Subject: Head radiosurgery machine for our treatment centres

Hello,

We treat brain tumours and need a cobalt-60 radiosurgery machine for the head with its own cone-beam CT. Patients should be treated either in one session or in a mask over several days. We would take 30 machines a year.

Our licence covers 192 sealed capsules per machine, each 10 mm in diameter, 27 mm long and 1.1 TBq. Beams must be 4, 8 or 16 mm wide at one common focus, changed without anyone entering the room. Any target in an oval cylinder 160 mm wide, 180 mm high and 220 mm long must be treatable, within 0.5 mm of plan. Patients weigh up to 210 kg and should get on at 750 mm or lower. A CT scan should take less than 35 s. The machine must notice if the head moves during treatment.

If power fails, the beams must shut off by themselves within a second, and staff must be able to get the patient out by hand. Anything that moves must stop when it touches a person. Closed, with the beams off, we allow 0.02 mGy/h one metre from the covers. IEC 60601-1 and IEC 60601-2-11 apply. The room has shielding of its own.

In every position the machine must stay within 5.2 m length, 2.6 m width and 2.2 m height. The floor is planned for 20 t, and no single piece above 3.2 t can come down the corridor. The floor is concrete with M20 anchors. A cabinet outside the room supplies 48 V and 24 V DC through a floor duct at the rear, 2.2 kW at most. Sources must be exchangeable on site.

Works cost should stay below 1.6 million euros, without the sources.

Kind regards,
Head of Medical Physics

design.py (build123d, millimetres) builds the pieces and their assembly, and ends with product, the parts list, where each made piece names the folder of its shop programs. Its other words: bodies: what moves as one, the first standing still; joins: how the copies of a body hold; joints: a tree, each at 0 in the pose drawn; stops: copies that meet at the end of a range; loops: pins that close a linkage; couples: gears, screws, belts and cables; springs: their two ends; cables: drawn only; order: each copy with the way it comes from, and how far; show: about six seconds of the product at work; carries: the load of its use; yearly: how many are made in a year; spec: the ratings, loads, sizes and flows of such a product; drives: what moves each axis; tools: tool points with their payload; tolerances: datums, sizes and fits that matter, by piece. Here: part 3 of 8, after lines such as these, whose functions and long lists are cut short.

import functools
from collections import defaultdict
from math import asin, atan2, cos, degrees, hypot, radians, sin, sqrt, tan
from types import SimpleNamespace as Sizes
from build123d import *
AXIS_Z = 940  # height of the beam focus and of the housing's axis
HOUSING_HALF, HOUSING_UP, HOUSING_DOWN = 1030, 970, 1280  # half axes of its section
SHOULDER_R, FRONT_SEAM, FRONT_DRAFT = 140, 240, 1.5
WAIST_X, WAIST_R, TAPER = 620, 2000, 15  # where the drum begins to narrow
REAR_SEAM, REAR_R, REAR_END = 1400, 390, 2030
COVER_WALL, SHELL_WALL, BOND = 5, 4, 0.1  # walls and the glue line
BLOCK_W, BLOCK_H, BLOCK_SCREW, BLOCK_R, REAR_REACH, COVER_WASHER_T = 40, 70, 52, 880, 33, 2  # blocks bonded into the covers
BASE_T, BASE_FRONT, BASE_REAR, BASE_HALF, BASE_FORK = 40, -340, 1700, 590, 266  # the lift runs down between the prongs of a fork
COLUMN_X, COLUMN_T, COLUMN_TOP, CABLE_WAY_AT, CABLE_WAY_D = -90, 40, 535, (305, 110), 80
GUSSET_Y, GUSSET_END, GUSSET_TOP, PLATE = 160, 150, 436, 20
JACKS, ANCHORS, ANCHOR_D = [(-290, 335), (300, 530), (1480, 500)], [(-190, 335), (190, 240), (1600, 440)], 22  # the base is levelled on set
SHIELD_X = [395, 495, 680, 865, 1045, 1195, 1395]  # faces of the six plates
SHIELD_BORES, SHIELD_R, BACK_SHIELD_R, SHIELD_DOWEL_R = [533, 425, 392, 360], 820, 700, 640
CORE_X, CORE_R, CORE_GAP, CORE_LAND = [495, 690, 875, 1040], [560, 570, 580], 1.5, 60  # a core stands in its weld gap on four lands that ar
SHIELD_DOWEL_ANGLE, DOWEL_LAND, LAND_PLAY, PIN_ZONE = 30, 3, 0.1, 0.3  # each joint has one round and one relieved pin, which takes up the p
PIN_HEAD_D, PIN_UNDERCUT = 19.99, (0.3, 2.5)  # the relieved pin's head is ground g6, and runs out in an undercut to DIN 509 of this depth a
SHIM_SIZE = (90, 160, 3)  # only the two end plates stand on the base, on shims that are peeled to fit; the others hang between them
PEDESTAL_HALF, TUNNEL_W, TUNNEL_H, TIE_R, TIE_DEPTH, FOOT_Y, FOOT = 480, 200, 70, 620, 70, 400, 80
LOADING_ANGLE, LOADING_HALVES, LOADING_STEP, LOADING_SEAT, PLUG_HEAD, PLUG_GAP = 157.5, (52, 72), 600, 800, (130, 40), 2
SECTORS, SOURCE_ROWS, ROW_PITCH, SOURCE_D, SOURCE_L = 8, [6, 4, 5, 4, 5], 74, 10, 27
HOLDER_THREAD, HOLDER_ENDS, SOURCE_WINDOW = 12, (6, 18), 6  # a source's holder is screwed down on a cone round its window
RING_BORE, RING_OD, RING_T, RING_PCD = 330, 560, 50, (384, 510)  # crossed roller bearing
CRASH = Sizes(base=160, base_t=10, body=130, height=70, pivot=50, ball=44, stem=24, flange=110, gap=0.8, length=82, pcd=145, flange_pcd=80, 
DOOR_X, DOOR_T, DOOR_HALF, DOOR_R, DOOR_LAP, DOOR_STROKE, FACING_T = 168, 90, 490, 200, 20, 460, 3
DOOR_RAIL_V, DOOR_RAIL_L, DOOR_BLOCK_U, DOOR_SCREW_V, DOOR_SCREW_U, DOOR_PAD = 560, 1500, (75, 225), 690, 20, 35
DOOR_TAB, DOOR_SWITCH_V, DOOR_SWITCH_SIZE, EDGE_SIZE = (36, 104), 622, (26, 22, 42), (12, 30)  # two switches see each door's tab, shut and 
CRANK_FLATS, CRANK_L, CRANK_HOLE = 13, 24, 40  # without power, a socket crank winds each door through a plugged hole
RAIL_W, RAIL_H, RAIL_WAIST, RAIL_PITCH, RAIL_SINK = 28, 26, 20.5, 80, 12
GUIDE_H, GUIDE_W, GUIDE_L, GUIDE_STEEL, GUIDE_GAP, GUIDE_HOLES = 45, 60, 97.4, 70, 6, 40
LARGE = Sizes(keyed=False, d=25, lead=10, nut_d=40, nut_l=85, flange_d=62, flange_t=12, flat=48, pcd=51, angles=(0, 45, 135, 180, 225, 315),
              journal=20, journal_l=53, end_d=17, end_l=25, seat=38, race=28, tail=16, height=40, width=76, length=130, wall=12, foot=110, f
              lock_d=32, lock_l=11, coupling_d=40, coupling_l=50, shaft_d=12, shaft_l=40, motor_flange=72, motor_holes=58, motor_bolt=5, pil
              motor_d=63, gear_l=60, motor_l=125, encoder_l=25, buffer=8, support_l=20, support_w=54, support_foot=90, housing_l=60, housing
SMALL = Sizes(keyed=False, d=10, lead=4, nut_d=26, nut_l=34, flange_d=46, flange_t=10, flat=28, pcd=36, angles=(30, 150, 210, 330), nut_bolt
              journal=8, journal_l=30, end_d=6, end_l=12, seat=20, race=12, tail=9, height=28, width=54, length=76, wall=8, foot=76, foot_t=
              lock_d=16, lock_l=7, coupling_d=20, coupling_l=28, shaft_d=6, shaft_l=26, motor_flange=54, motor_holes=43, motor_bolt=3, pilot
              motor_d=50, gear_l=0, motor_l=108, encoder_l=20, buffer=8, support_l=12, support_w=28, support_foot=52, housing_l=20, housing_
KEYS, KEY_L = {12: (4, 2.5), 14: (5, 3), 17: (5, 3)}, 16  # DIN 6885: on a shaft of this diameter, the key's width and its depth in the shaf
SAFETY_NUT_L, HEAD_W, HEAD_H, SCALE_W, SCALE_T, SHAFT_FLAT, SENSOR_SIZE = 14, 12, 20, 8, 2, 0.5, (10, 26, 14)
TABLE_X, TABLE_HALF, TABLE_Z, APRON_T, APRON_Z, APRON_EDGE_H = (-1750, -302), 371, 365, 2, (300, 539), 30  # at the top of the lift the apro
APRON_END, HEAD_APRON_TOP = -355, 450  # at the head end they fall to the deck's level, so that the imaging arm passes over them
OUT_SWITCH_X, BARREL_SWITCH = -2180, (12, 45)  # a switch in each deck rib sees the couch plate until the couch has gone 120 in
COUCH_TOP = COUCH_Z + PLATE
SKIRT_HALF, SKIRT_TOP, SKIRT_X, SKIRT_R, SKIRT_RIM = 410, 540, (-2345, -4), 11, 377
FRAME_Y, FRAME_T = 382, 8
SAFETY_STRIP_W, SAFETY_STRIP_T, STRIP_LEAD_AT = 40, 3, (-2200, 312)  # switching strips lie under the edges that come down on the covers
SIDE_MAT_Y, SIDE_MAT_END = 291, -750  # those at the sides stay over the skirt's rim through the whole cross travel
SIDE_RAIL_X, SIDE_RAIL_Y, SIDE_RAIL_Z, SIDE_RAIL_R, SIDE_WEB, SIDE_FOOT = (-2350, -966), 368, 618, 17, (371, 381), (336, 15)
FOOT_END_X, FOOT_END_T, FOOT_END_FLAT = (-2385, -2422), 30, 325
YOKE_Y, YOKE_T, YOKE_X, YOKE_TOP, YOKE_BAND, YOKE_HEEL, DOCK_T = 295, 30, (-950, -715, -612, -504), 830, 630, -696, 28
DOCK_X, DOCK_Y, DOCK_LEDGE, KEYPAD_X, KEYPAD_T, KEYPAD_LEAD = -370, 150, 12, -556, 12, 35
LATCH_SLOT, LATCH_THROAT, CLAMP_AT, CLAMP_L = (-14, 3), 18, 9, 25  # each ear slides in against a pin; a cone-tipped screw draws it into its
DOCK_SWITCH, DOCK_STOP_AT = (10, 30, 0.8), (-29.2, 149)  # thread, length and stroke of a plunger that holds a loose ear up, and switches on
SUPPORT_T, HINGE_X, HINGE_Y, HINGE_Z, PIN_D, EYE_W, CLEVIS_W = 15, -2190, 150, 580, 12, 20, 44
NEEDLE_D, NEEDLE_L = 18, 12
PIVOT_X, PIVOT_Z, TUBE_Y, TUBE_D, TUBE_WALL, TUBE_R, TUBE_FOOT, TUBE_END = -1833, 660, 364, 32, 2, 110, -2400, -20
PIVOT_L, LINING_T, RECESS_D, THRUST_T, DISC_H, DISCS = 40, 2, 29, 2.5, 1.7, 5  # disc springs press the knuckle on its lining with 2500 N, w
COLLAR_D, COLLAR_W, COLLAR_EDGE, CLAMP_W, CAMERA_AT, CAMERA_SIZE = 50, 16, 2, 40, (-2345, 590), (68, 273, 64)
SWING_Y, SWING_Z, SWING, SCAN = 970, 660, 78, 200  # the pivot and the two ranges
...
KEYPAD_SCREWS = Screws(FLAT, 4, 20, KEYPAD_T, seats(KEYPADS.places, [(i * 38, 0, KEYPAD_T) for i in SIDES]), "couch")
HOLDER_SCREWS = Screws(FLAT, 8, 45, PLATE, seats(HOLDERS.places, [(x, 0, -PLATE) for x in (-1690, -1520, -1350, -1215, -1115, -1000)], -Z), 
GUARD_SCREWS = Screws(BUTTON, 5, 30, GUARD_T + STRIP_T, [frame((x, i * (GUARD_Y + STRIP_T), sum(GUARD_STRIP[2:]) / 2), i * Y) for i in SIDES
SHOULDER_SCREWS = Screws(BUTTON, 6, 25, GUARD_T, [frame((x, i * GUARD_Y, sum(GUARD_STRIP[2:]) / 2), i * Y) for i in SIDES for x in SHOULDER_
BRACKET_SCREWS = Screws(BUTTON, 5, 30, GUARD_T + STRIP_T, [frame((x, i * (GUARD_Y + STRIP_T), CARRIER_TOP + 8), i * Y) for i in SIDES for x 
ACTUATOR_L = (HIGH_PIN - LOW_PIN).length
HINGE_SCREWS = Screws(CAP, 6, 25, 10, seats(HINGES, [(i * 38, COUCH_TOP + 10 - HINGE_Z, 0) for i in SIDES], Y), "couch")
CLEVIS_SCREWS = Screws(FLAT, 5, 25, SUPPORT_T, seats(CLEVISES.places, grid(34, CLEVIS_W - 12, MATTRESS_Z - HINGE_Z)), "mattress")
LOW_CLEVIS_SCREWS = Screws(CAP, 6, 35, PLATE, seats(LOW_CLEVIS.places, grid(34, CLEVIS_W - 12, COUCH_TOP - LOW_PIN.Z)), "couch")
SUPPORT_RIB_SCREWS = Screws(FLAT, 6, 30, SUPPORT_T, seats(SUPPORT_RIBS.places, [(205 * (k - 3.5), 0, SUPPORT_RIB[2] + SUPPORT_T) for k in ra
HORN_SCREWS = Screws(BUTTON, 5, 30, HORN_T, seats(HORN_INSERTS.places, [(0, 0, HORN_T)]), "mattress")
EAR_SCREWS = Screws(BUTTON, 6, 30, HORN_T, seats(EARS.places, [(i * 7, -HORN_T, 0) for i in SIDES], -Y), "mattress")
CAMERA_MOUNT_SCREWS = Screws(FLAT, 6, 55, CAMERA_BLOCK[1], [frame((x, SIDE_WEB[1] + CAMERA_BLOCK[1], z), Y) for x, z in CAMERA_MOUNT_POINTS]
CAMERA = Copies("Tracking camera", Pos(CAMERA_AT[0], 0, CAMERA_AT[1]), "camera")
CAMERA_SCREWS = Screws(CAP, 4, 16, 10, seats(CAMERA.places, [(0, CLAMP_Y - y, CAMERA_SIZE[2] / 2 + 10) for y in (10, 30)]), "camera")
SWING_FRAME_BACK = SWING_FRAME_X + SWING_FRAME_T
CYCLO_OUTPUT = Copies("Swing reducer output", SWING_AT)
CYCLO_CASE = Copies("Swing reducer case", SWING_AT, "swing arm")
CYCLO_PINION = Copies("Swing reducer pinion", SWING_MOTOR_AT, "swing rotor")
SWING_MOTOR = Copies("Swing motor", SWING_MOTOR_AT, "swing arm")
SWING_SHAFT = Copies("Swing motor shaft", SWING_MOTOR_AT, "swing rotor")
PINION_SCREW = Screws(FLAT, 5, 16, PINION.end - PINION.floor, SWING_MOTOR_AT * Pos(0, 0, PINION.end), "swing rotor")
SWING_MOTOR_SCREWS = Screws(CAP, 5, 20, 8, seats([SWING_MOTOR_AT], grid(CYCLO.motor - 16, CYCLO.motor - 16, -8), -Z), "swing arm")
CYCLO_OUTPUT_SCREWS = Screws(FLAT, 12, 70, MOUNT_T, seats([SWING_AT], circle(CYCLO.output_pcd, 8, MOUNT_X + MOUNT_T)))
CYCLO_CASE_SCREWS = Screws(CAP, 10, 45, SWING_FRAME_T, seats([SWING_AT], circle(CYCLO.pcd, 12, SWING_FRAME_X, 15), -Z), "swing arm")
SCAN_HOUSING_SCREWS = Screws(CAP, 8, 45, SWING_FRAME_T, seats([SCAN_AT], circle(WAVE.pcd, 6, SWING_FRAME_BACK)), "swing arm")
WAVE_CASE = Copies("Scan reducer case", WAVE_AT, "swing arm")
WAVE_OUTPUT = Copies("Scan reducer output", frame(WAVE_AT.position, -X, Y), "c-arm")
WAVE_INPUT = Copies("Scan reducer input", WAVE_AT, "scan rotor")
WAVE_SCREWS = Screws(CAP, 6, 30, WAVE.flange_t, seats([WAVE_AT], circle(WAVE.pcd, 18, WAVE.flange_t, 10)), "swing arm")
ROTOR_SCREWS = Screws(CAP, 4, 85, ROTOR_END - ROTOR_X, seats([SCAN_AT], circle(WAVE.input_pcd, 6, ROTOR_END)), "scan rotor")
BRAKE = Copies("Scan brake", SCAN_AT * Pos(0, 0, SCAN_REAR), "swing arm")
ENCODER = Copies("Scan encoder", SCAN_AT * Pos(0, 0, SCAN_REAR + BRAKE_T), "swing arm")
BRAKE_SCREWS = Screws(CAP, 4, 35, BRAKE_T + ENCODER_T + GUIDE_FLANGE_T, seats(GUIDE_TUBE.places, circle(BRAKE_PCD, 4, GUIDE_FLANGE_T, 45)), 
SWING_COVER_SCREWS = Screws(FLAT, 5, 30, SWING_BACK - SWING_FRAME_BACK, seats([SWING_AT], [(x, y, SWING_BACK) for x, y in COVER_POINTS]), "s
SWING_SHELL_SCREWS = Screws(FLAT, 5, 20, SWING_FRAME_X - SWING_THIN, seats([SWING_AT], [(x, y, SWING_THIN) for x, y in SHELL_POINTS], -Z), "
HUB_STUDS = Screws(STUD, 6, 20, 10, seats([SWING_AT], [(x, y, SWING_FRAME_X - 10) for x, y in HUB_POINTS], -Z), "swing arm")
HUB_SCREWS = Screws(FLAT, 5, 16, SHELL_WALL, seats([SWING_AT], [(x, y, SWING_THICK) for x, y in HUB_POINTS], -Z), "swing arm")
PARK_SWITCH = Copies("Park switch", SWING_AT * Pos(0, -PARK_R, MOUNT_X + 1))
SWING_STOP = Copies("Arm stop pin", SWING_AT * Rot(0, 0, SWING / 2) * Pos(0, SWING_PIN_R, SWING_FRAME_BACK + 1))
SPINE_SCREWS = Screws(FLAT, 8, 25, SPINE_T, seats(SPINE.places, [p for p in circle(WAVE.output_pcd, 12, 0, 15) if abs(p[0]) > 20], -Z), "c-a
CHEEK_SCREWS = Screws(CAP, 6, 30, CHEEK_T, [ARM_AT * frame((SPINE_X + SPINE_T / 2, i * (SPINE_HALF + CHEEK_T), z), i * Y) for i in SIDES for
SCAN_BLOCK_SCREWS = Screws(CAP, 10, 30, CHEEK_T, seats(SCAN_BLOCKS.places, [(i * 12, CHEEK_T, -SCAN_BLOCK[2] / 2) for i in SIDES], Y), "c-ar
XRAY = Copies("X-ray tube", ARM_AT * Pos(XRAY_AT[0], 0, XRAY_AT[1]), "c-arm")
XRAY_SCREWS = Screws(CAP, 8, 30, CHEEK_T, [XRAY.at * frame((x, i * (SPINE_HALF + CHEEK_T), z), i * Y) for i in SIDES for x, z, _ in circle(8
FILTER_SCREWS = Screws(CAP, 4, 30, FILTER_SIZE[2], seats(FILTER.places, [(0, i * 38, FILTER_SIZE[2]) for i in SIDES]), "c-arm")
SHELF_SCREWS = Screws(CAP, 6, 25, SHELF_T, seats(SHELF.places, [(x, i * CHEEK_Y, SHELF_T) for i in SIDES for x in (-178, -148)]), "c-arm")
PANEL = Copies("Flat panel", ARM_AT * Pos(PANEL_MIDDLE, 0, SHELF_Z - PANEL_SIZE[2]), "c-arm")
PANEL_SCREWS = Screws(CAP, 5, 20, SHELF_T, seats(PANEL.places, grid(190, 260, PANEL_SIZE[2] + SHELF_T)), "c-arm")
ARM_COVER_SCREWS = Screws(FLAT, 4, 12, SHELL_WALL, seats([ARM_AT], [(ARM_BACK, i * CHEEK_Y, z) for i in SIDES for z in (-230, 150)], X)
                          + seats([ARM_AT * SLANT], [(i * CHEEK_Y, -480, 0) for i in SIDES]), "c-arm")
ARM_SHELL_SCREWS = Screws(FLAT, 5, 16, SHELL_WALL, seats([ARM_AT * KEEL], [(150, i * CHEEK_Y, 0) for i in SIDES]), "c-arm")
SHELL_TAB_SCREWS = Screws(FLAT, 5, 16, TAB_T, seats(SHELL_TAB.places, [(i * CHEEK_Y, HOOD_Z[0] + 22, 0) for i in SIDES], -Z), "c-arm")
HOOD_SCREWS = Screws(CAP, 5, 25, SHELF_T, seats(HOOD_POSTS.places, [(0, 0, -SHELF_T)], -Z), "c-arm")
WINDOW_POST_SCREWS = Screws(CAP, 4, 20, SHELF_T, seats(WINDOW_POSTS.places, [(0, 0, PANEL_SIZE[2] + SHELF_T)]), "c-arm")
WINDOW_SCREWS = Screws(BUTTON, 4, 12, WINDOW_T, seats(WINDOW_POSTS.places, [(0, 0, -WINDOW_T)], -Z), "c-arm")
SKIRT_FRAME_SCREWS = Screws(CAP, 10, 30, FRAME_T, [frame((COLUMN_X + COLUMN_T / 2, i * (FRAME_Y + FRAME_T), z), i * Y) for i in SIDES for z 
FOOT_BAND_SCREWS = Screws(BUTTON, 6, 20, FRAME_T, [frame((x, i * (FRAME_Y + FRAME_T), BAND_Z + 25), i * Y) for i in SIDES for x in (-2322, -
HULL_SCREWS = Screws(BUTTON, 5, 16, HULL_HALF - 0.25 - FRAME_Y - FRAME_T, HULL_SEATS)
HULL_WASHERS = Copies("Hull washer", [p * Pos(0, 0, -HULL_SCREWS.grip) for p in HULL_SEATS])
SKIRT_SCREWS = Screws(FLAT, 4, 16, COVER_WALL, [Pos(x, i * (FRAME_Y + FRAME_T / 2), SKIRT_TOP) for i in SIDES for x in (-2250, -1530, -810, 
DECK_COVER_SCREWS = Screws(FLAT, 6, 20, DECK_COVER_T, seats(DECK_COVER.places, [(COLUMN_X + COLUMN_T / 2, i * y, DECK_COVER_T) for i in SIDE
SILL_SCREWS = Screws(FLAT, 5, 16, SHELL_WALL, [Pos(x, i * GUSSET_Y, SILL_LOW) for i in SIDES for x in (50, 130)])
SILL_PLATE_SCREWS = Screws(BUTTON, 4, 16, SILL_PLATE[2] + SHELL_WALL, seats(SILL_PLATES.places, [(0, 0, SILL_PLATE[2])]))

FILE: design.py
# ---- Housing covers
taper_inset = lambda x: WAIST_R * (1 - cos(radians(TAPER))) + (x - WAIST_X - WAIST_R * sin(radians(TAPER))) * tan(radians(TAPER))


def cover_seat(x, angle, inset=0.0):
    """A place on the inside of the housing's covers: z is the product's x, y points outward."""
    a, b = HOUSING_HALF - inset - COVER_WALL, (HOUSING_UP - inset if sin(radians(angle)) >= 0 else HOUSING_DOWN) - COVER_WALL
    out = Vector(0, b * cos(radians(angle)), a * sin(radians(angle))).normalized()
    return frame((x, a * cos(radians(angle)), AXIS_Z + b * sin(radians(angle))), X, out.cross(X))


CABLE_HOLE = frame((31, SWING_Y - 20, SWING_Z + 5), (-0.78, 0.62, -0.11), (0.62, 0.78, 0))
GROMMET = Copies("Cover grommet", CABLE_HOLE * Pos(0, 0, -10))
FRONT_COVER, ARCH = Copies("Front cover", HERE), Copies("Arch liner", HERE)
TOP_COVER, SIDE_COVERS, REAR_COVERS = Copies("Top cover", HERE), pair("side cover", [HERE, HERE], "frame"), pair("rear cover", [HERE, HERE], "frame")
FRONT_BLOCKS = Copies("Front cover block", [cover_seat(FRONT_SEAM, a) for a in (-30, 72, 108, 210)])
INSERTS = Copies("Threaded insert", seats(FRONT_BLOCKS.places, [(0, -BLOCK_SCREW, SHIELD_X[0] - FRONT_SEAM)]))
FRONT_BLOCK_SCREWS = Screws(CAP, 8, 120, SHIELD_X[1] - SHIELD_X[0], seats(FRONT_BLOCKS.places, [(0, -BLOCK_SCREW, SHIELD_X[1] - FRONT_SEAM)]))
thinner = lambda angle: COVER_WALL - SHELL_WALL if abs(angle - 90) < 30 else 0  # the top cover has the thinner wall
SIDE_BLOCKS = Copies("Side cover block", [cover_seat(SHIELD_X[1], a, -thinner(a)) for a in (200, 140, 115, 65, 40, -20)])
COVER_PINS = Copies("Cover pin", seats(SIDE_BLOCKS.places, [(0, -BLOCK_SCREW, -20)]))
CRANK_ANGLES = (180 + degrees(asin(DOOR_SCREW_V / (HOUSING_DOWN - COVER_WALL))), degrees(asin(DOOR_SCREW_V / (HOUSING_UP - COVER_WALL))))
CRANK_PLUGS = Copies("Crank plug", [cover_seat(DOOR_DRIVE.places[0].position.X, a) * frame((0, COVER_WALL, 0), Y) for a in CRANK_ANGLES])
REAR_INSET = taper_inset(SHIELD_X[5]) + COVER_WALL * (1 / cos(radians(TAPER)) - 1)
REAR_BLOCKS = Copies("Rear cover block", [cover_seat(SHIELD_X[5], a, REAR_INSET - thinner(a) / cos(radians(TAPER))) for a in (176, 145, 115, 65, 35, 4)])
BLOCK_WASHERS = Copies("Cover washer", seats(REAR_BLOCKS.places, [(0, -BLOCK_SCREW - REAR_REACH, BLOCK_W)]))
REAR_BLOCK_SCREWS = Screws(CAP, 8, 55, BLOCK_W + COVER_WASHER_T, seats(BLOCK_WASHERS.places, [(0, 0, COVER_WASHER_T)]))
POST_L = REAR_END - COVER_WALL - SHIELD_X[-1]
REAR_POSTS = Copies("Rear cover post", [frame((SHIELD_X[-1], i * y, z), X) for i in SIDES for y, z in POSTS])
REAR_POST_STUDS = Screws(STUD, 10, 30, 15, seats(REAR_POSTS.places, [(0, 0, 15)]))
REAR_WASHERS = Copies("Cover washer", seats(REAR_POSTS.places, [(0, 0, POST_L + COVER_WALL)]))
REAR_KNOBS = Copies("Star knob", seats(REAR_WASHERS.places, [(0, 0, COVER_WASHER_T)]))  # the rear covers come off without a tool

# ---- Electrics
BOARD = Copies("Electronics plate", across(SHIELD_X[-1]))
BOARD_SCREWS = Screws(CAP, 8, 25, BOARD_T, seats(BOARD.places, [(i * (BOARD_HALF - 20), z, BOARD_T) for i in SIDES for z in (BOARD_Z[0] + 20, BOARD_Z[1] - 20)]))
SERVO_DRIVES = Copies("Servo drive", [BOARD.at * Pos((k - 3) * DRIVE_PITCH, DRIVE_Z, BOARD_T) for k in range(7)])
CONTACTORS = Copies("Safety contactor", [BOARD.at * Pos(y, 250, BOARD_T) for y in (-190, -130)])
DISTRIBUTOR = Copies("Distribution block", BOARD.at * Pos(60, 250, BOARD_T))
RELAY = Copies("Safety relay", BOARD.at * Pos(219, 290, BOARD_T))
UNIT_SCREWS = Screws(CAP, 4, 10, 3, seats(SERVO_DRIVES.places, [(0, i * (DRIVE_SIZE[1] / 2 + 8), 3) for i in SIDES])
                     + seats(CONTACTORS.places + DISTRIBUTOR.places, [(0, i * 48, 3) for i in SIDES]) + seats(RELAY.places, [(0, i * (RELAY_SIZE[1] / 2 + 8), 3) for i in SIDES]))
NODE = Copies("Couch node", Pos(*NODE_AT, COUCH_TOP), "couch")
COUCH_JUNCTION = Copies("Stop junction box", Pos(COUCH_JUNCTION_X, 0, COUCH_TOP) * Rot(0, 0, -90), "couch")
DOOR_JUNCTION = Copies("Stop junction box", Pos(*DOOR_JUNCTION_AT, BASE_T) * Rot(0, 0, 90))
ARM_BOX = Copies("Arm socket box", Pos(*ARM_BOX_AT, BASE_T))
tab_seats = lambda box, size: seats(box.places, [(i * (size[0] / 2 + 8), 0, 3) for i in SIDES])
NODE_SCREWS = Screws(CAP, 4, 10, 3, tab_seats(NODE, NODE_SIZE) + tab_seats(COUCH_JUNCTION, JUNCTION_SIZE), "couch")
BOX_SCREWS = Screws(CAP, 4, 10, 3, tab_seats(DOOR_JUNCTION, JUNCTION_SIZE) + tab_seats(ARM_BOX, ARM_BOX_SIZE))
INLET_PANEL = Copies("Connector panel", Pos(PANEL_X, 0, BASE_T))
INLET_SCREWS = Screws(CAP, 6, 16, PANEL_T, seats(INLET_PANEL.places, [(-35, i * (PANEL_HALF - 20), PANEL_T) for i in SIDES]))
INLETS = Copies("Inlet connector", seats(INLET_PANEL.places, [(0, y, PANEL_H - 40) for y in (-70, 0, 70)], X))
EARTH_LUG = Copies("Earth lug", Pos(*EARTH_AT, BASE_T) * Rot(0, 0, 90))
EARTH_SCREW = Screws(CAP, 6, 12, LUG_T, seats(EARTH_LUG.places, [(0, 0, LUG_T)]))
INLET_NUTS = Copies("Inlet nut", [p * Pos(0, 0, -PANEL_T - 5) for p in INLETS.places])


# ======== Bought parts
@functools.cache
def make_screw(piece):
    kind, d, length = SCREW_SIZES[piece]
    _, _, head, key = METRIC[d]
    tip, r = [(0, -length), (0.4 * d, -length), (d / 2, 0.1 * d - length)], d / 2
    profile, top, key = {CAP: ([(r, 0), (head / 2, 0), (head / 2, 0.9 * d), (head / 2 - 0.1 * d, d)], d, key),
                         FLAT: ([(r, -0.62 * d), (1.12 * d, 0)], 0, 0.62 * d),
                         BUTTON: ([(r, 0), (0.875 * d + (0.375 if d == 5 else 0), 0), (0.875 * d + (0.375 if d == 5 else 0), 0.08 * d), (0.7 * d, 0.36 * d), (0.4 * d, 0.55 * d)], 0.55 * d, 0.62 * d),
                         STUD: ([(r, -0.1 * d), (0.4 * d, 0)], 0, 0), GRUB: ([(r, 0)], 0, d / 2)}[kind]
    with BuildPart() as screw:
        add(turned([*tip, *profile, (0, top)]))
        if key:
            with BuildSketch(Plane.XY.offset(top)):
                RegularPolygon(key / 2, 6, major_radius=False)
            extrude(amount=-0.35 * d, mode=Mode.SUBTRACT)
    return screw.part


def sleeve(outer, bore, length, lead=0.0):
    """A plain ring that stands on z = 0, with a lead-in at both outer edges."""
    with BuildPart() as ring:
        Cylinder(outer / 2, length, align=LOW)
        if lead:
            chamfer(ring.edges().filter_by(GeomType.CIRCLE), lead)
        Cylinder(bore / 2, length, align=LOW, mode=Mode.SUBTRACT)
    return ring.part


def hexagon_nut(flats, bore, height):
    with BuildPart() as nut:
        with BuildSketch():
            RegularPolygon(flats / 2, 6, major_radius=False)
            Circle(bore / 2, mode=Mode.SUBTRACT)
        extrude(amount=height)
    return nut.part


def dowel(d, length, lead=0.6):
    with BuildPart() as pin:
        Cylinder(d / 2, length, align=LOW)
        chamfer(pin.edges().filter_by(GeomType.CIRCLE), lead)
    return pin.part


def make_relieved_pin():
    """A dowel whose free half bears on two lands only, across the line to its round partner."""
    head, neck, neck_end = PIN_HEAD_D / 2, PIN_HEAD_D / 2 - PIN_UNDERCUT[0], 30 + PIN_UNDERCUT[1]
    with BuildPart() as pin:
        add(turned([(0, 0), (8, 0), (10, 2), (10, 30), (neck, 30), (neck, neck_end), (head, neck_end), (head, 58), (head - 2, 60), (0, 60)]))
        with BuildSketch(Plane.XY.offset(30)):
            Circle(11)
            add(outline(both_sides([(DOWEL_LAND / 2, 10), (7, 0), (DOWEL_LAND / 2, -10)], 0)), mode=Mode.SUBTRACT)
        extrude(amount=30, mode=Mode.SUBTRACT)
    return pin.part


def make_shield_shim():
    with BuildPart() as shim:
        Box(*SHIM_SIZE, align=LOW)
    return shim.part


def rail_section(play):
    w, n, h = RAIL_W / 2 + play, RAIL_WAIST / 2 + play, RAIL_H
    return Plane.YZ * outline(both_sides([(w, -play), (w, h * 0.45), (n, h * 0.58), (n, h * 0.68), (w, h * 0.8), (w, h * 0.95 + play), (w - h * 0.05, h + play)], 0))


def make_rail(length):
    with BuildPart() as rail:
        extrude(rail_section(0), length / 2, both=True)
        with Locations(*[(x, 0, RAIL_H) for x, _, _ in rail_holes(length)]):
            CounterBoreHole(4.5, 7, RAIL_SINK)
    return rail.part


def make_carriage(guide):
    with BuildPart() as carriage:
        block(-GUIDE_STEEL / 2, GUIDE_STEEL / 2, -GUIDE_W / 2, GUIDE_W / 2, GUIDE_GAP, GUIDE_H)
        block(-GUIDE_L / 2, GUIDE_L / 2, 1 - GUIDE_W / 2, GUIDE_W / 2 - 1, GUIDE_GAP, GUIDE_H - 2)  # end caps with wipers
        extrude(rail_section(0.15), GUIDE_L, both=True, mode=Mode.SUBTRACT)
        screw_holes(carriage, guide.carriage, tapped=[guide.carriage_screws])
    return carriage.part


def key_on(d):
    """A parallel key of form A in a shaft of this diameter, on the side of +y."""
    width, sunk = KEYS[d]
    with BuildPart() as key:
        with BuildSketch(Plane.ZX.offset(d / 2 - sunk)):
            SlotOverall(KEY_L, width)
        extrude(amount=width)
    return key.part


def keyway(d, z0, z1):
    width, sunk = KEYS[d]
    block(-width / 2 - 0.01, width / 2 + 0.01, 0, d / 2 + width - sunk + 0.3, z0, z1, Mode.SUBTRACT)


def make_ball_screw(drive):
    s = drive.s
    with BuildPart() as screw:
        disc(s.d, 0, drive.thread)
        disc(s.journal, -s.journal_l, drive.thread + s.tail)
        disc(s.end_d, -s.journal_l - s.end_l, 0)
        if drive.crank:
            with BuildSketch(Plane.XY.offset(drive.thread + s.tail)):
                RegularPolygon(CRANK_FLATS / 2, 6, major_radius=False)
            extrude(amount=drive.crank)
        if s.keyed:
            add(drive.screw.at.inverse() * drive.key.at * key_on(s.end_d), mode=Mode.SUBTRACT)
        else:
            block(-s.d, s.d, s.end_d / 2 - SHAFT_FLAT, s.d, -s.journal_l - s.end_l, -s.journal_l - 1, Mode.SUBTRACT)
    return screw.part


def make_ball_nut(drive):
    s = drive.s
    with BuildPart() as nut:
        disc(s.flange_d, 0, s.flange_t)
        block(-s.flange_d, s.flange_d, -s.flat / 2, s.flat / 2, 0, s.flange_t, Mode.INTERSECT)
        disc(s.nut_d - 0.04, s.flange_t, s.nut_l)
        chamfer(nut.edges().filter_by(GeomType.CIRCLE).sort_by(Axis.Z)[-1], 0.8)
        screw_holes(nut, drive.nut, clear=[drive.nut_screws])
        if drive.safety:
            disc(s.nut_d - 2, -drive.safety, 0)
        disc(s.d, -drive.safety, s.nut_l, mode=Mode.SUBTRACT)
    return nut.part

def make_bearing_bracket(drive):
    s = drive.s
    with BuildPart() as bracket:
        block(-s.width / 2, s.width / 2, -s.height, s.width / 2, -s.length, 0)
        chamfer(bracket.edges().filter_by(Axis.Z).group_by(Axis.Y)[-1], 2)
        block(-s.foot / 2, s.foot / 2, -s.height, s.foot_t - s.height, -s.length, 0)
        room = s.coupling_d / 2 + 4
        block(-room, room, -room, s.width, s.wall - s.length, 1 - s.seat, Mode.SUBTRACT)
        disc(s.race + 0.1, -s.seat, 0, mode=Mode.SUBTRACT)
        disc(s.pilot + 0.1, -s.length, s.wall - s.length, mode=Mode.SUBTRACT)
        screw_holes(bracket, drive.bracket, clear=[drive.bracket_screws], tapped=[drive.motor_screws])
        if s is not SMALL:
            with Locations(drive.bracket.at.inverse() * bracket_pins(drive)[0]):
                Cylinder(5.01, 30, align=LOW, mode=Mode.SUBTRACT)
            dowel_slot(drive.bracket, bracket_pins(drive)[:2], 10, 30, far=True)
    return bracket.part


def make_end_support(drive):
    s = drive.s
    with BuildPart() as support:
        block(-s.support_w / 2, s.support_w / 2, -s.height, s.support_w / 2, 0, s.support_l)
        chamfer(support.edges().filter_by(Axis.Z).group_by(Axis.Y)[-1], 3)
        block(-s.support_foot / 2, s.support_foot / 2, -s.height, s.foot_t - s.height, 0, s.support_l)
        disc(s.journal + 0.06, 0, s.support_l, mode=Mode.SUBTRACT)
        disc(s.d + 2, 0, 1, mode=Mode.SUBTRACT)
        screw_holes(support, drive.support, clear=[drive.support_screws])
    return support.part


def make_coupling(s, clutch=False):
    with BuildPart() as coupling:
        disc(s.coupling_d, 0, s.coupling_l)
        with Locations((0, 0, s.coupling_l * 0.4)):
            add(sleeve(s.coupling_d + 1, s.coupling_d * (0.7 if clutch else 0.85), s.coupling_l * 0.2), mode=Mode.SUBTRACT)
        disc(s.shaft_d, 0, s.coupling_l / 2, mode=Mode.SUBTRACT)
        disc(s.end_d, s.coupling_l / 2, s.coupling_l, mode=Mode.SUBTRACT)
        if s.keyed:
            keyway(s.shaft_d, 0, s.coupling_l / 2)
            keyway(s.end_d, s.coupling_l / 2, s.coupling_l)
        with Locations(*[frame((0, 0, part * s.coupling_l), Y) for part in (0.2, 0.8)]):
            Cylinder(s.grub / 2, s.coupling_d, align=LOW, mode=Mode.SUBTRACT)
    return coupling.part


def coupling_threads(s):
    return [{"male": False, "d": s.grub, "pitch": METRIC[s.grub][0], "from": [0, s.coupling_d / 2, part * s.coupling_l], "to": [0, grub_seat(s, d) + 0.5, part * s.coupling_l]} for d, part in ((s.shaft_d, 0.2), (s.end_d, 0.8))]


def make_motor(drive, angled=False, lever=False):
    s = drive.s
    face, can = -s.wall / 2, s.gear_l + s.motor_l
    with BuildPart() as motor:
        block(-s.motor_flange / 2, s.motor_flange / 2, -s.motor_flange / 2, s.motor_flange / 2, face, 0)
        screw_holes(motor, drive.motor, clear=[drive.motor_screws])
        disc(s.pilot, 0, 3)
        body = turned([(0, 0), (s.motor_d / 2, 0), (s.motor_d / 2, -can), (s.motor_d / 2 - 4, -can), (s.motor_d / 2 - 4, -can - s.encoder_l), (0, -can - s.encoder_l)])
        if angled:
            disc(s.motor_d - 3, face - s.gear_l, face)
            with Locations(Pos(0, 0, face - s.gear_l / 2 - 2) * Rot(90, 0, 0)):
                Cylinder(s.pilot / 2, s.gear_l, align=(Align.CENTER, Align.CENTER, Align.MAX))
                add(body & slab(-s.motor_d, s.motor_d, -s.motor_d, s.motor_d, -s.pilot, -2 * can))
        else:
            add(Pos(0, 0, face) * body)
        if lever:  # it lifts the brake, so that the couch can be pulled out by its foot end
            with Locations(frame((0, 0, face - can + 12), X)):
                add(turned([(0, 0), (4, 0), (4, 52), (8, 54), (8, 70, 3), (0, 70)]))
        disc(s.shaft_d + 0.1, -20, 3, mode=Mode.SUBTRACT)
    return motor.part


def make_motor_shaft(s):
    with BuildPart() as shaft:
        disc(s.shaft_d, -19.9, s.shaft_l)
        if s.keyed:
            add(Pos(0, 0, s.shaft_l - KEY_L / 2 - 2) * key_on(s.shaft_d))
        else:
            block(-s.d, s.d, s.shaft_d / 2 - SHAFT_FLAT, s.d, s.shaft_l / 2, s.shaft_l, Mode.SUBTRACT)
    return shaft.part


def make_scale(drive):
    with BuildPart() as strip:
        block(-SCALE_W / 2, SCALE_W / 2, 0, SCALE_T, 0, drive.stroke + 20)
    return strip.part


def make_encoder_head():
    with BuildPart() as head:
        block(0, HEAD_W, 0, HEAD_H, 0, 20)
        screw_holes(head, SECTOR_DRIVE.head, clear=[SECTOR_DRIVE.head_screws])
    return head.part


def make_threaded_insert(d, length):
    with BuildPart() as insert:
        disc(d + 1, -length, 0)
        disc(d, -length, 0, mode=Mode.SUBTRACT)
    return insert.part


def make_home_sensor():
    with BuildPart() as sensor:
        Box(*SENSOR_SIZE, align=LOW)
        screw_holes(sensor, SENSORS, clear=[SENSOR_SCREWS])
    return sensor.part


def socket_row(size, count, side=-1):
    """The places of the keyed sockets on one long side of a box."""
    width, depth, height = size
    return [frame(((width - 10) / count * (k - (count - 1) / 2), side * depth / 2, height / 2), side * Y) for k in range(count)]


def socket_box(copy, screws, size, count, behind=0):
    width, depth, height = size
    with BuildPart() as box:
        block(-width / 2 - 14, width / 2 + 14, -depth / 2, depth / 2, 0, 3)
        screw_holes(box, copy, clear=[screws])
        Box(*size, align=LOW)
        with Locations(*socket_row(size, count), *socket_row(size, behind, 1)):
            Cylinder(round(0.3 * height), 8, align=LOW)
    return box.part


def safety_strip(length, width):
    with BuildPart() as strip:
        Box(length, width, SAFETY_STRIP_T, align=LOW)
    return strip.part


def side_safety_strip(side):
    (foot, head), yoke = SIDE_RAIL_X, YOKE_Y + YOKE_T
    corners = [(foot + 50, SIDE_MAT_Y), (foot + 50, FOOT_END_FLAT), (foot, FOOT_END_FLAT), (foot, SIDE_WEB[1]), (head, SIDE_WEB[1]), (head, yoke), (SIDE_MAT_END, yoke), (SIDE_MAT_END, SIDE_MAT_Y)]
    with BuildPart() as strip:
        with BuildSketch():
            add(outline([(x, side * y) for x, y in corners]))
        extrude(amount=SAFETY_STRIP_T)
    return strip.part


def make_apron_safety_edge():  # it lies over the apron's top and inner face, where the side rail passes
    t, half = SAFETY_STRIP_T, (APRON_END - TABLE_X[0]) / 2
    with BuildPart() as edge:
        block(-half, half, -t, APRON_T, -t, 0)
        block(-half, half, -t, 0, -APRON_EDGE_H, 0)
    return edge.part


def make_foot_safety_strip():
    (corner, crown), half = FOOT_END_X, FOOT_END_FLAT
    with BuildPart() as strip:
        with BuildSketch():
            with BuildLine():
                outer, inner = (ThreePointArc((corner + inset, -half), (crown + inset, 0), (corner + inset, half)) for inset in (3, FOOT_END_T - 3))
                Line(outer @ 0, inner @ 0)
                Line(outer @ 1, inner @ 1)
            make_face()
        extrude(amount=SAFETY_STRIP_T, dir=Z)
    return strip.part


def make_collimator_bearing():
    race = sum(RING_PCD) / 4
    with BuildPart() as bearing:
        add(turned([(RING_BORE / 2, 0), (race - 2, 0), (race - 2, 10), (race + 2, 10), (race + 2, 2), (RING_OD / 2, 2), (RING_OD / 2, RING_T), (race + 2, RING_T),
                    (race + 2, RING_T - 10), (race - 2, RING_T - 10), (race - 2, RING_T - 2), (RING_BORE / 2, RING_T - 2)]))
        with Locations(*two_a_segment(RING_PCD[0], RING_T - 15)):
            Cylinder(10, 15, align=LOW, mode=Mode.SUBTRACT)
        for pair, far in ((RING_INNER_DOWELS, True), (RING_OUTER_DOWELS, False)):
            dowel_holes(RING, pair.share(0, 2), PIN_D, 40, far)
            dowel_slot(RING, pair.places, PIN_D, 40, far)
        screw_holes(bearing, RING, clear=[RING_INNER_SCREWS], tapped=[RING_OUTER_SCREWS])
    return bearing.part


SEAT_D = round(HOLDER_THREAD - METRIC[HOLDER_THREAD][0] + 0.001, 1)
seat_z = lambda d: 0.3 * (d - SOURCE_WINDOW) - SOURCE_L / 2  # the height of a seat's cone at this diameter


def make_sealed_source():
    (low, high), r = HOLDER_ENDS, HOLDER_THREAD / 2
    with BuildPart() as capsule:
        add(turned([(0, -SOURCE_L / 2), (SOURCE_WINDOW / 2, -SOURCE_L / 2), (SOURCE_D / 2, seat_z(SOURCE_D)), (SOURCE_D / 2, low), (r, low), (r, high), (0, high)]))
        with BuildSketch(Plane.XY.offset(high)):
            RegularPolygon(3, 6, major_radius=False)
        extrude(amount=-4, mode=Mode.SUBTRACT)
    return capsule.part


def crash_ball(play):
    with BuildPart() as ball:
        with Locations((0, 0, CRASH.pivot)):
            Sphere(CRASH.ball / 2 + play)
        disc(CRASH.stem + 20 * play, CRASH.pivot, CRASH.length)
    return ball.part


def make_collision_sensor():
    with BuildPart() as case:
        disc(CRASH.base, 0, CRASH.base_t)
        screw_holes(case, CRASH_SENSOR, clear=[CRASH_SCREWS])
        disc(CRASH.body, 0, CRASH.height)
        add(crash_ball(0.05), mode=Mode.SUBTRACT)
    return case.part


def make_collision_sensor_flange():
    with BuildPart() as flange:
        disc(CRASH.flange, CRASH.height + CRASH.gap, CRASH.length)
        screw_holes(flange, CRASH_FLANGE, tapped=[COLLISION_CAP_SCREWS])
        add(crash_ball(0))
    return flange.part


def make_star_knob():  # DIN 6336, 40 with a stud M8 x 20
    with BuildPart() as knob:
        with BuildSketch(Plane.XY.offset(13)) as star:
            Circle(20)
            with PolarLocations(22.4, 7):
                Circle(6, mode=Mode.SUBTRACT)
            fillet(star.vertices(), 2.4)
        extrude(amount=13)
        disc(14, 0, 13)
        disc(8, -20, 0)
    return knob.part


def make_door_switch():
    length, width, _ = DOOR_SWITCH_SIZE
    with BuildPart() as switch:
        Box(length + 28, width, 6, align=LOW)
        screw_holes(switch, DOOR_SWITCHES, clear=[DOOR_SWITCH_SCREWS])
        Box(*DOOR_SWITCH_SIZE, align=LOW)
    return switch.part


def make_door_edge():
    with BuildPart() as edge:
        block(1, 1 + EDGE_SIZE[0], -DOOR_HALF, DOOR_HALF, 0, EDGE_SIZE[1])
    return edge.part


def make_hinge_bearing_cup():
    with BuildPart() as cup:
        add(sleeve(NEEDLE_D, PIN_D + 0.8, NEEDLE_L, 0.5))
        disc(NEEDLE_D - 2, 1, NEEDLE_L - 1, mode=Mode.SUBTRACT)
    return cup.part


def make_earth_lug():
    with BuildPart() as lug:
        disc(10, 0, LUG_T)
        block(0, 11, -5, 5, 0, LUG_T)
        with Locations(frame((10, 0, 2.8), X)):
            add(sleeve(5.5, 3.8, 8))
        disc(6.4, 0, LUG_T, mode=Mode.SUBTRACT)
    return lug.part


def make_disc_spring():  # DIN 2093 A 25, 2.05 high when free
    return turned([(12.5, 0), (12.5, 1.5), (6.1, DISC_H), (6.1, DISC_H - 1.5)])


def make_mattress_actuator():
    with BuildPart() as case:
        with BuildSketch(Plane.YZ):
            with Locations((0, 26)):
                SlotOverall(76, 24, rotation=90)
            Circle(PIN_D / 2 + 0.03, mode=Mode.SUBTRACT)
        extrude(amount=EYE_W / 2, both=True)
        block(-84, 24, -26, 26, 52, 86)  # worm gear
        disc(44, 86, 190)
        disc(50, 86, 170, x=-56)
        disc(20.1, 90, 190, mode=Mode.SUBTRACT)
    return case.part


def make_mattress_actuator_rod():
    with BuildPart() as rod:
        disc(20, 90, ACTUATOR_L - 8)
        with BuildSketch(Plane.YZ):
            with Locations((0, ACTUATOR_L)):
                Circle(12)
                Circle(PIN_D / 2 + 0.03, mode=Mode.SUBTRACT)
        extrude(amount=EYE_W / 2 - 0.1, both=True)
    return rod.part


def make_dock_clamp_screw():
    with BuildPart() as screw:
        add(turned([(0, 0), (1, 0), (4, 3), (4, CLAMP_L), (12, CLAMP_L), (12, CLAMP_L + 6, 2), (0, CLAMP_L + 6)]))
    return screw.part


def make_dock_switch():
    d, length, stroke = DOCK_SWITCH
    with BuildPart() as switch:
        add(turned([(0, -length), (d / 2, -length), (d / 2, -0.5), (2.5, -0.5), (2.5, 0), (1, stroke), (0, stroke)]))
    return switch.part


def make_couch_keypad():
    with BuildPart() as keypad:
        block(-48, 48, -DOCK_T / 2, DOCK_T / 2, 0, KEYPAD_T)
        fillet(keypad.edges().filter_by(Axis.Z), 6)
        screw_holes(keypad, KEYPADS, clear=[KEYPAD_SCREWS])
        for x, height in ((-27, 1.5), (0, 5), (27, 1.5)):  # the keys lie on top; the high one is the latching stop
            block(x - 10, x + 10, DOCK_T / 2, DOCK_T / 2 + height, 2, KEYPAD_T - 1)
    return keypad.part


def make_marker():
    with BuildPart() as marker:
        disc(4, -8, 2)
        with Locations((0, 0, 6)):
            Sphere(5.5)
    return marker.part


def make_pivot_screw():  # ISO 7379, shoulder 12
    with BuildPart() as screw:
        add(turned([(0, -16), (5, -16), (5, 0), (5.98, 0), (5.98, PIVOT_L), (9, PIVOT_L), (9, PIVOT_L + 8), (0, PIVOT_L + 8)]))
        with BuildSketch(Plane.XY.offset(PIVOT_L + 8)):
            RegularPolygon(3, 6, major_radius=False)
        extrude(amount=-4, mode=Mode.SUBTRACT)
    return screw.part


def make_thumb_screw():
    with BuildPart() as screw:
        add(turned([(0, 0), (2.5, 0), (3, 0.5), (3, 12), (9, 12), (9, 18), (0, 18)]))
    return screw.part


def make_tube_plug():
    with BuildPart() as plug:
        add(turned([(0, -20), (TUBE_D / 2 - TUBE_WALL - 0.5, -20), (TUBE_D / 2 - TUBE_WALL + 0.02, -19), (TUBE_D / 2 - TUBE_WALL + 0.02, 0), (21, 0), (21, 8, 4), (0, 8)]))
        disc(8, -20, 8, mode=Mode.SUBTRACT)
    return plug.part


def make_tracking_camera():
    with BuildPart() as camera:
        Box(*CAMERA_SIZE)
        fillet(camera.edges(), 24)
        with Locations(*[(0, i * 90, -CAMERA_SIZE[2] / 2) for i in SIDES]):
            Cylinder(9, 3, mode=Mode.SUBTRACT)  # the two lenses
        screw_holes(camera, CAMERA, tapped=[CAMERA_SCREWS])
    return camera.part


def make_swing_reducer_case():
    with BuildPart() as case:
        disc(CYCLO.flange, SWING_FRAME_BACK, SWING_FRAME_BACK + CYCLO.flange_t)
        screw_holes(case, CYCLO_CASE, tapped=[CYCLO_CASE_SCREWS])
        disc(CYCLO.body - 0.05, CYCLO.front, SWING_FRAME_BACK)
        disc(CYCLO.output + 0.1, CYCLO.front + 30, 0, mode=Mode.SUBTRACT)
        disc(CYCLO.bore, CYCLO.front, 0, mode=Mode.SUBTRACT)
        disc(30.1, CYCLO.front, CYCLO.front + 31, y=-CYCLO.motor_at, mode=Mode.SUBTRACT)
        screw_holes(case, CYCLO_CASE, tapped=[SWING_MOTOR_SCREWS])
    return case.part


def make_swing_reducer_output():
    with BuildPart() as output:
        disc(CYCLO.output, CYCLO.front + 30.1, MOUNT_X)
        disc(CYCLO.bore, CYCLO.front, 0, mode=Mode.SUBTRACT)
        screw_holes(output, CYCLO_OUTPUT, tapped=[CYCLO_OUTPUT_SCREWS])
    return output.part


def make_swing_motor():
    half = CYCLO.motor / 2
    with BuildPart() as motor:
        block(-half, half, -half, half, -CYCLO.motor_l, -8)
        chamfer(motor.edges().filter_by(Axis.Z), 24)
        block(-half, half, -half, half, -8, 0)
        disc(14.1, -30, 0, mode=Mode.SUBTRACT)
        screw_holes(motor, SWING_MOTOR, clear=[SWING_MOTOR_SCREWS])
    return motor.part


def make_swing_motor_shaft():
    with BuildPart() as shaft:
        disc(PINION.bore, -29.9, PINION.floor)
        chamfer(shaft.edges().sort_by(Axis.Z)[-1], 0.5)
        add(Pos(0, 0, PINION.key_at) * key_on(PINION.bore))
        screw_holes(shaft, SWING_SHAFT, tapped=[PINION_SCREW])  # centre hole DIN 332-D M5
    return shaft.part


def make_swing_reducer_pinion():
    with BuildPart() as pinion:
        disc(PINION.d, PINION.start, PINION.end)
        disc(PINION.bore + 0.02, PINION.start, PINION.floor, mode=Mode.SUBTRACT)
        rims = pinion.edges().filter_by(GeomType.CIRCLE).group_by(Axis.Z)
        chamfer(rims[0] + rims[-1], 0.5)
        keyway(PINION.bore, PINION.start, PINION.floor)
        screw_holes(pinion, CYCLO_PINION, clear=[PINION_SCREW])
    return pinion.part


def make_scan_reducer_case():
    with BuildPart() as case:
        disc(WAVE.flange, 0, WAVE.flange_t)
        disc(WAVE.body - 0.04, -WAVE.depth, WAVE.output_z - 4)
        disc(WAVE.output + 0.1, 0, WAVE.output_z, mode=Mode.SUBTRACT)
        disc(WAVE.input + 0.1, -WAVE.depth, 0, mode=Mode.SUBTRACT)
        screw_holes(case, WAVE_CASE, clear=[WAVE_SCREWS])
    return case.part


def make_scan_reducer_output():
    with BuildPart() as output:
        disc(WAVE.output, 0.1, WAVE.output_z)
        disc(WAVE.shaft + 0.1, 0, WAVE.output_z, mode=Mode.SUBTRACT)
        screw_holes(output, WAVE_OUTPUT, tapped=[SPINE_SCREWS])
    return output.part


def make_scan_reducer_input():
    with BuildPart() as shaft:
        disc(WAVE.input, WAVE.output_z - WAVE.length, 0)
        disc(WAVE.shaft, 0, WAVE.output_z - 1)
        disc(WAVE.bore, -WAVE.length, WAVE.length, mode=Mode.SUBTRACT)
        chamfer(shaft.edges().group_by(Axis.Z)[0].sort_by(SortBy.RADIUS)[0], 0.6)
        screw_holes(shaft, WAVE_INPUT, tapped=[ROTOR_SCREWS])
    return shaft.part


def make_scan_stator():
    with BuildPart() as stator:
        disc(STATOR.d - 0.04, 0, STATOR.stack)
        disc(STATOR.d - 6, -7, STATOR.stack + 7)  # end windings
        disc(STATOR.bore, -7, STATOR.stack + 7, mode=Mode.SUBTRACT)
    return stator.part


def make_scan_rotor():
    with BuildPart() as rotor:
        add(sleeve(STATOR.bore - 1.2, STATOR.rotor, STATOR.stack))
        chamfer(rotor.edges().group_by(Axis.Z)[0].sort_by(SortBy.RADIUS)[0], 0.6)
    return rotor.part


def make_scan_brake():
    with BuildPart() as brake:
        disc(SCAN_SPIGOT, 0, BRAKE_T)
        disc(STATOR.d - 4.04, -BRAKE_PILOT, 0)
        disc(ENCODER_PILOT, BRAKE_T - BRAKE_PILOT - 0.2, BRAKE_T, mode=Mode.SUBTRACT)
        disc(STATOR.bore + 0.6, -BRAKE_PILOT, BRAKE_T, mode=Mode.SUBTRACT)
        screw_holes(brake, BRAKE, clear=[BRAKE_SCREWS])
    return brake.part


def make_scan_brake_hub():
    with BuildPart() as hub:
        add(sleeve(STATOR.bore, STATOR.rotor, BRAKE_T - 1))
        with Locations(Rot(0, 0, 30)):
            block(0, STATOR.rotor / 2 + 4.5, -HUB_PIN[0] / 2 - 0.02, HUB_PIN[0] / 2 + 0.02, 0, BRAKE_T / 2 + HUB_PIN[0], Mode.SUBTRACT)  # keyway
    return hub.part


def make_scan_encoder():
    with BuildPart() as encoder:
        disc(SCAN_SPIGOT, 0, ENCODER_T)
        disc(ENCODER_PILOT - 0.04, -BRAKE_PILOT, 0)
        disc(STATOR.bore + 0.6, -BRAKE_PILOT, ENCODER_T, mode=Mode.SUBTRACT)
        screw_holes(encoder, ENCODER, clear=[BRAKE_SCREWS])
    return encoder.part


def make_x_ray_tube():
    with BuildPart() as tube:
        Cylinder(XRAY_D / 2, 2 * SPINE_HALF, rotation=(90, 0, 0))
        block(-FILTER_SIZE[0] / 2, FILTER_SIZE[0] / 2, -FILTER_SIZE[1] / 2, FILTER_SIZE[1] / 2, 0, XRAY_D / 2 + 8)  # beam port
        screw_holes(tube, XRAY, tapped=[XRAY_SCREWS, FILTER_SCREWS])
    return tube.part


def make_flat_panel():
    with BuildPart() as panel:
        Box(*PANEL_SIZE, align=LOW)
        fillet(panel.edges().filter_by(Axis.Z), 10)
        screw_holes(panel, PANEL, tapped=[PANEL_SCREWS])
    return panel.part


def panel_unit(copy, width, height, depth, plugs):
    """A boxed unit with a fixing tab at each end, and its sockets on the front."""
    with BuildPart() as unit:
        block(-width / 2, width / 2, -height / 2 - 14, height / 2 + 14, 0, 3)
        screw_holes(unit, copy, clear=[UNIT_SCREWS])
        block(-width / 2, width / 2, -height / 2, height / 2, 0, depth)
        with Locations(*[(x, y, depth) for x, y in plugs]):
            Box(14, 22, 12, align=LOW)
    return unit.part


def make_inlet_connector():  # circular connector, M32 x 1.5 bulkhead thread
    with BuildPart() as connector:
        add(turned([(0, -22), (16, -22), (16, 0), (21, 0), (21, 4), (17, 4), (17, 24), (14, 24), (14, 8), (0, 8)]))
        block(-1.5, 1.5, 11, 15, 8, 22)  # key
    return connector.part


# ======== Base and shield
def shoe_outline():
    """The mount's foot lies under the far bridging cover."""
    return [(SHOE_FRONT, SHOE_Y[0]), (SHOE_FRONT, SHOE_Y[0] + 50), (MOUNT_X - 1, SHOE_Y[1] - 25), (MOUNT_X - 1, SHOE_Y[1]), (-1, SHOE_Y[1]), (-1, SHOE_Y[0])]


def make_base_plate():
    with BuildPart() as plate:
        with BuildSketch():
            add(outline(both_sides([(COLUMN_X + COLUMN_T + 1, BASE_FORK), (BASE_FRONT, BASE_FORK, 30), (BASE_FRONT, SKIRT_HALF - 10, 30), (0, SKIRT_HALF - 10), (0, BASE_HALF),
                                    (SHIELD_X[-1], BASE_HALF), (BASE_REAR, BASE_HALF - 70, 60)])))
            add(outline([(SHOE_FRONT, BASE_FORK), *shoe_outline()[1:-2], (12, SHOE_Y[1]), (12, BASE_FORK)]))
        extrude(amount=BASE_T)
        screw_holes(plate, BASE, tapped=[FOOT_DOWN_SCREWS, INLET_SCREWS, EARTH_SCREW, JACK_SCREWS, MOUNT_SCREWS, BOX_SCREWS])
        drilled(BASE, [(Pos(x, i * y, BASE_T), ANCHOR_D, BASE_T + 1, {}) for i in SIDES for x, y in ANCHORS])
        dowel_holes(BASE, MOUNT_DOWELS, PIN_D, 40)
        dowel_holes(BASE, STOP_DOWELS, PIN_D, 40, tight=True)
    return plate.part

def make_lift_column():
    with BuildPart() as column:
        with BuildSketch():
            add(outline(both_sides([(BASE_FORK - 2, 5), (BASE_FORK - 2, BASE_T), (FRAME_Y, BASE_T), (FRAME_Y, COLUMN_TOP)], 0)))
            with Locations(*[(i * CABLE_WAY_AT[0], CABLE_WAY_AT[1]) for i in SIDES]):
                Circle(CABLE_WAY_D / 2, mode=Mode.SUBTRACT)
        extrude(amount=COLUMN_T)
        screw_holes(column, COLUMN, tapped=[LIFT_GUIDES.rail_screws, LIFT_DRIVE.bracket_screws, LIFT_DRIVE.support_screws, SKIRT_FRAME_SCREWS, DECK_COVER_SCREWS])
        drilled(COLUMN, [(COLUMN.at.inverse() * pin * Pos(0, 0, 30 - LARGE.foot_t), 9.8, 23, {"ream": 9.98}) for pin in BRACKET_DOWELS.places])
    return column.part


def make_column_gusset():
    back = COLUMN_X + COLUMN_T
    with BuildPart() as gusset:
        with BuildSketch():
            add(outline([(back, BASE_T), (GUSSET_END, BASE_T), (GUSSET_END, GUSSET_TOP, 10), (back, GUSSET_TOP)]))
        extrude(amount=PLATE)
    return gusset.part


def make_arm_mount():
    outer, top = SWING_Y + MOUNT_R, SWING_Z + MOUNT_R
    with BuildPart() as mount:
        with BuildSketch():
            add(outline([(MOUNT_FOOT[0], BASE_T + SHOE_T), (MOUNT_FOOT[1], BASE_T + SHOE_T), (MOUNT_FOOT[1], 340, 120), (outer, 540, 120), (outer, top, 140), (MOUNT_FOOT[0], top, 90)]))
            with Locations((SWING_Y, SWING_Z)):
                Circle(CYCLO.bore / 2 + 7, mode=Mode.SUBTRACT)
        extrude(amount=MOUNT_T)
        screw_holes(mount, MOUNT, clear=[CYCLO_OUTPUT_SCREWS])
        straight_hole(MOUNT, PARK_SWITCH.at, MOUNT_T, BARREL_SWITCH[0] + 0.2)
        straight_hole(MOUNT, SWING_STOP.at, MOUNT_T, ARM_PIN[0] - 0.2, ream=ARM_PIN[0] - 0.02)
    return mount.part


def make_mount_foot():
    with BuildPart() as foot:
        with BuildSketch():
            add(outline(shoe_outline()))
        extrude(amount=SHOE_T)
        screw_holes(foot, MOUNT_SHOE, clear=[MOUNT_SCREWS])
        dowel_holes(MOUNT_SHOE, MOUNT_DOWELS, PIN_D, 40, far=True, tight=True, depth=SHOE_T + 2)
    return foot.part


def make_mount_facing():
    (outer, low), inner, top = MOUNT_FACING_FROM, MOUNT_FOOT[0] + 6, SWING_Z + MOUNT_R - 6
    with BuildPart() as facing:
        with BuildSketch():
            add(outline([(inner, low, 4), (outer, low, 4), (outer, top, 4), (inner, top, 84)]))
            with Locations(MOUNT_RECESS_AT):
                RectangleRounded(*MOUNT_RECESS, 20, mode=Mode.SUBTRACT)
        extrude(amount=APRON_T)
    return facing.part


def loading_outline():
    """The loading channel, with the flat for its plug's head: stepped, so that no ray finds the gap open."""
    (narrow, wide), flat = LOADING_HALVES, 2 * PLUG_HEAD[0]
    return outline(both_sides([(narrow, 0), (narrow, LOADING_STEP, 3), (wide, LOADING_STEP, 3), (wide, LOADING_SEAT, 3), (flat, LOADING_SEAT), (flat, LOADING_SEAT + PLUG_HEAD[1])], 0))


def shield_outline(k):
    """One plate of the shield, about the beam axis. The two that carry covers follow the housing's section, the others are round; the first and the last have soles."""
    floor, inset = BASE_T + SHIM_SIZE[2] - AXIS_Z, 35 + (round(REAR_INSET) if k else 0)
    a, up, down = HOUSING_HALF - inset, HOUSING_UP - inset, SHIELD_R if k else HOUSING_DOWN - inset
    point = lambda t: (a * cos(radians(t)), (up if 0 <= t <= 180 else down) * sin(radians(t)))
    with BuildSketch() as plan:
        if k in (0, 4):
            with BuildLine():
                for t in range(0, 360 if k else 180, 45):
                    ThreePointArc(point(t), point(t + 22.5), point(t + 45))
                if not k:
                    sole = a * sqrt(1 - (floor / down) ** 2)
                    ThreePointArc(point(180), point(202), (-sole, floor))
                    Line((-sole, floor), (sole, floor))
                    ThreePointArc((sole, floor), point(-22), point(0))
            make_face()
        elif k == 5:
            Circle(BACK_SHIELD_R)
            add(outline(both_sides([(PEDESTAL_HALF, floor), (BACK_SHIELD_R * cos(radians(30)), -BACK_SHIELD_R / 2)], 0)))
        else:
            Circle(SHIELD_R)
            add(Rot(0, 0, LOADING_ANGLE - 90) * loading_outline(), mode=Mode.SUBTRACT)
        if k in (0, 5):
            with Locations((0, floor)):
                RectangleRounded(TUNNEL_W, 2 * TUNNEL_H, 30, mode=Mode.SUBTRACT)  # cable tunnel
        if k < 4:
            Circle([SHIELD_BORES[0], *CORE_R][k], mode=Mode.SUBTRACT)
    return plan.sketch.face()


def shield_plate(k):
    thickness = SHIELD_X[k + 1] - SHIELD_X[k]
    with BuildPart() as plate:
        extrude(shield_outline(k), thickness, dir=Z)
        if k:
            dowel_holes(SHIELD[k], SHIELD_DOWELS.share(k - 1, 5), 20, 60, far=True)
            dowel_holes(SHIELD[k], RELIEVED_PINS.share(k - 1, 5), 20, 60, far=True, play=LAND_PLAY)
        if k < 5:
            for pins in (SHIELD_DOWELS, RELIEVED_PINS):
                dowel_holes(SHIELD[k], pins.share(k, 5), 20, 60, tight=True)
    return plate.part


def make_front_shield():
    with BuildPart() as plate:
        add(shield_plate(0))
        screw_holes(plate, SHIELD[0], clear=[FRONT_BLOCK_SCREWS],
                    tapped=[TIE_RODS, FOOT_SIDE_SCREWS, DOOR_GUIDES.rail_screws, DOOR_DRIVE.bracket_screws, DOOR_DRIVE.support_screws, DOOR_FRAME_SCREWS, DOOR_SWITCH_SCREWS, STOP_STUDS, CHANNEL_BAR_SCREWS])
        drilled(SHIELD[0], [(SHIELD[0].at.inverse() * pin * Pos(0, 0, 20), 9.8, 23, {"ream": 9.98}) for pin in COVER_PINS.places])
    return plate.part


def shield_ring(k):
    with BuildPart() as plate:
        add(shield_plate(k))
        screw_holes(plate, SHIELD[k], clear=[TIE_RODS], tapped=[PLUG_SCREWS])
    return plate.part


def make_first_shield_ring():
    return shield_ring(1)


def make_second_shield_ring():
    return shield_ring(2)


def make_third_shield_ring():
    return shield_ring(3)


def shield_core(k):
    with BuildPart() as core:
        with BuildSketch():
            RegularPolygon(CORE_R[k] + CORE_LAND / 2, 4)
            Circle(CORE_R[k], mode=Mode.INTERSECT)
            Circle(CORE_R[k] - CORE_GAP)
            Circle(SHIELD_BORES[k + 1], mode=Mode.SUBTRACT)
            add(Rot(0, 0, LOADING_ANGLE - 90) * loading_outline(), mode=Mode.SUBTRACT)
        extrude(amount=CORE_X[k + 1] - CORE_X[k])
        if k == 0:
            screw_holes(core, CORES[k], tapped=[MOUTH_SCREWS])
    return core.part


def make_first_shield_core():
    return shield_core(0)


def make_second_shield_core():
    return shield_core(1)


def make_third_shield_core():
    return shield_core(2)
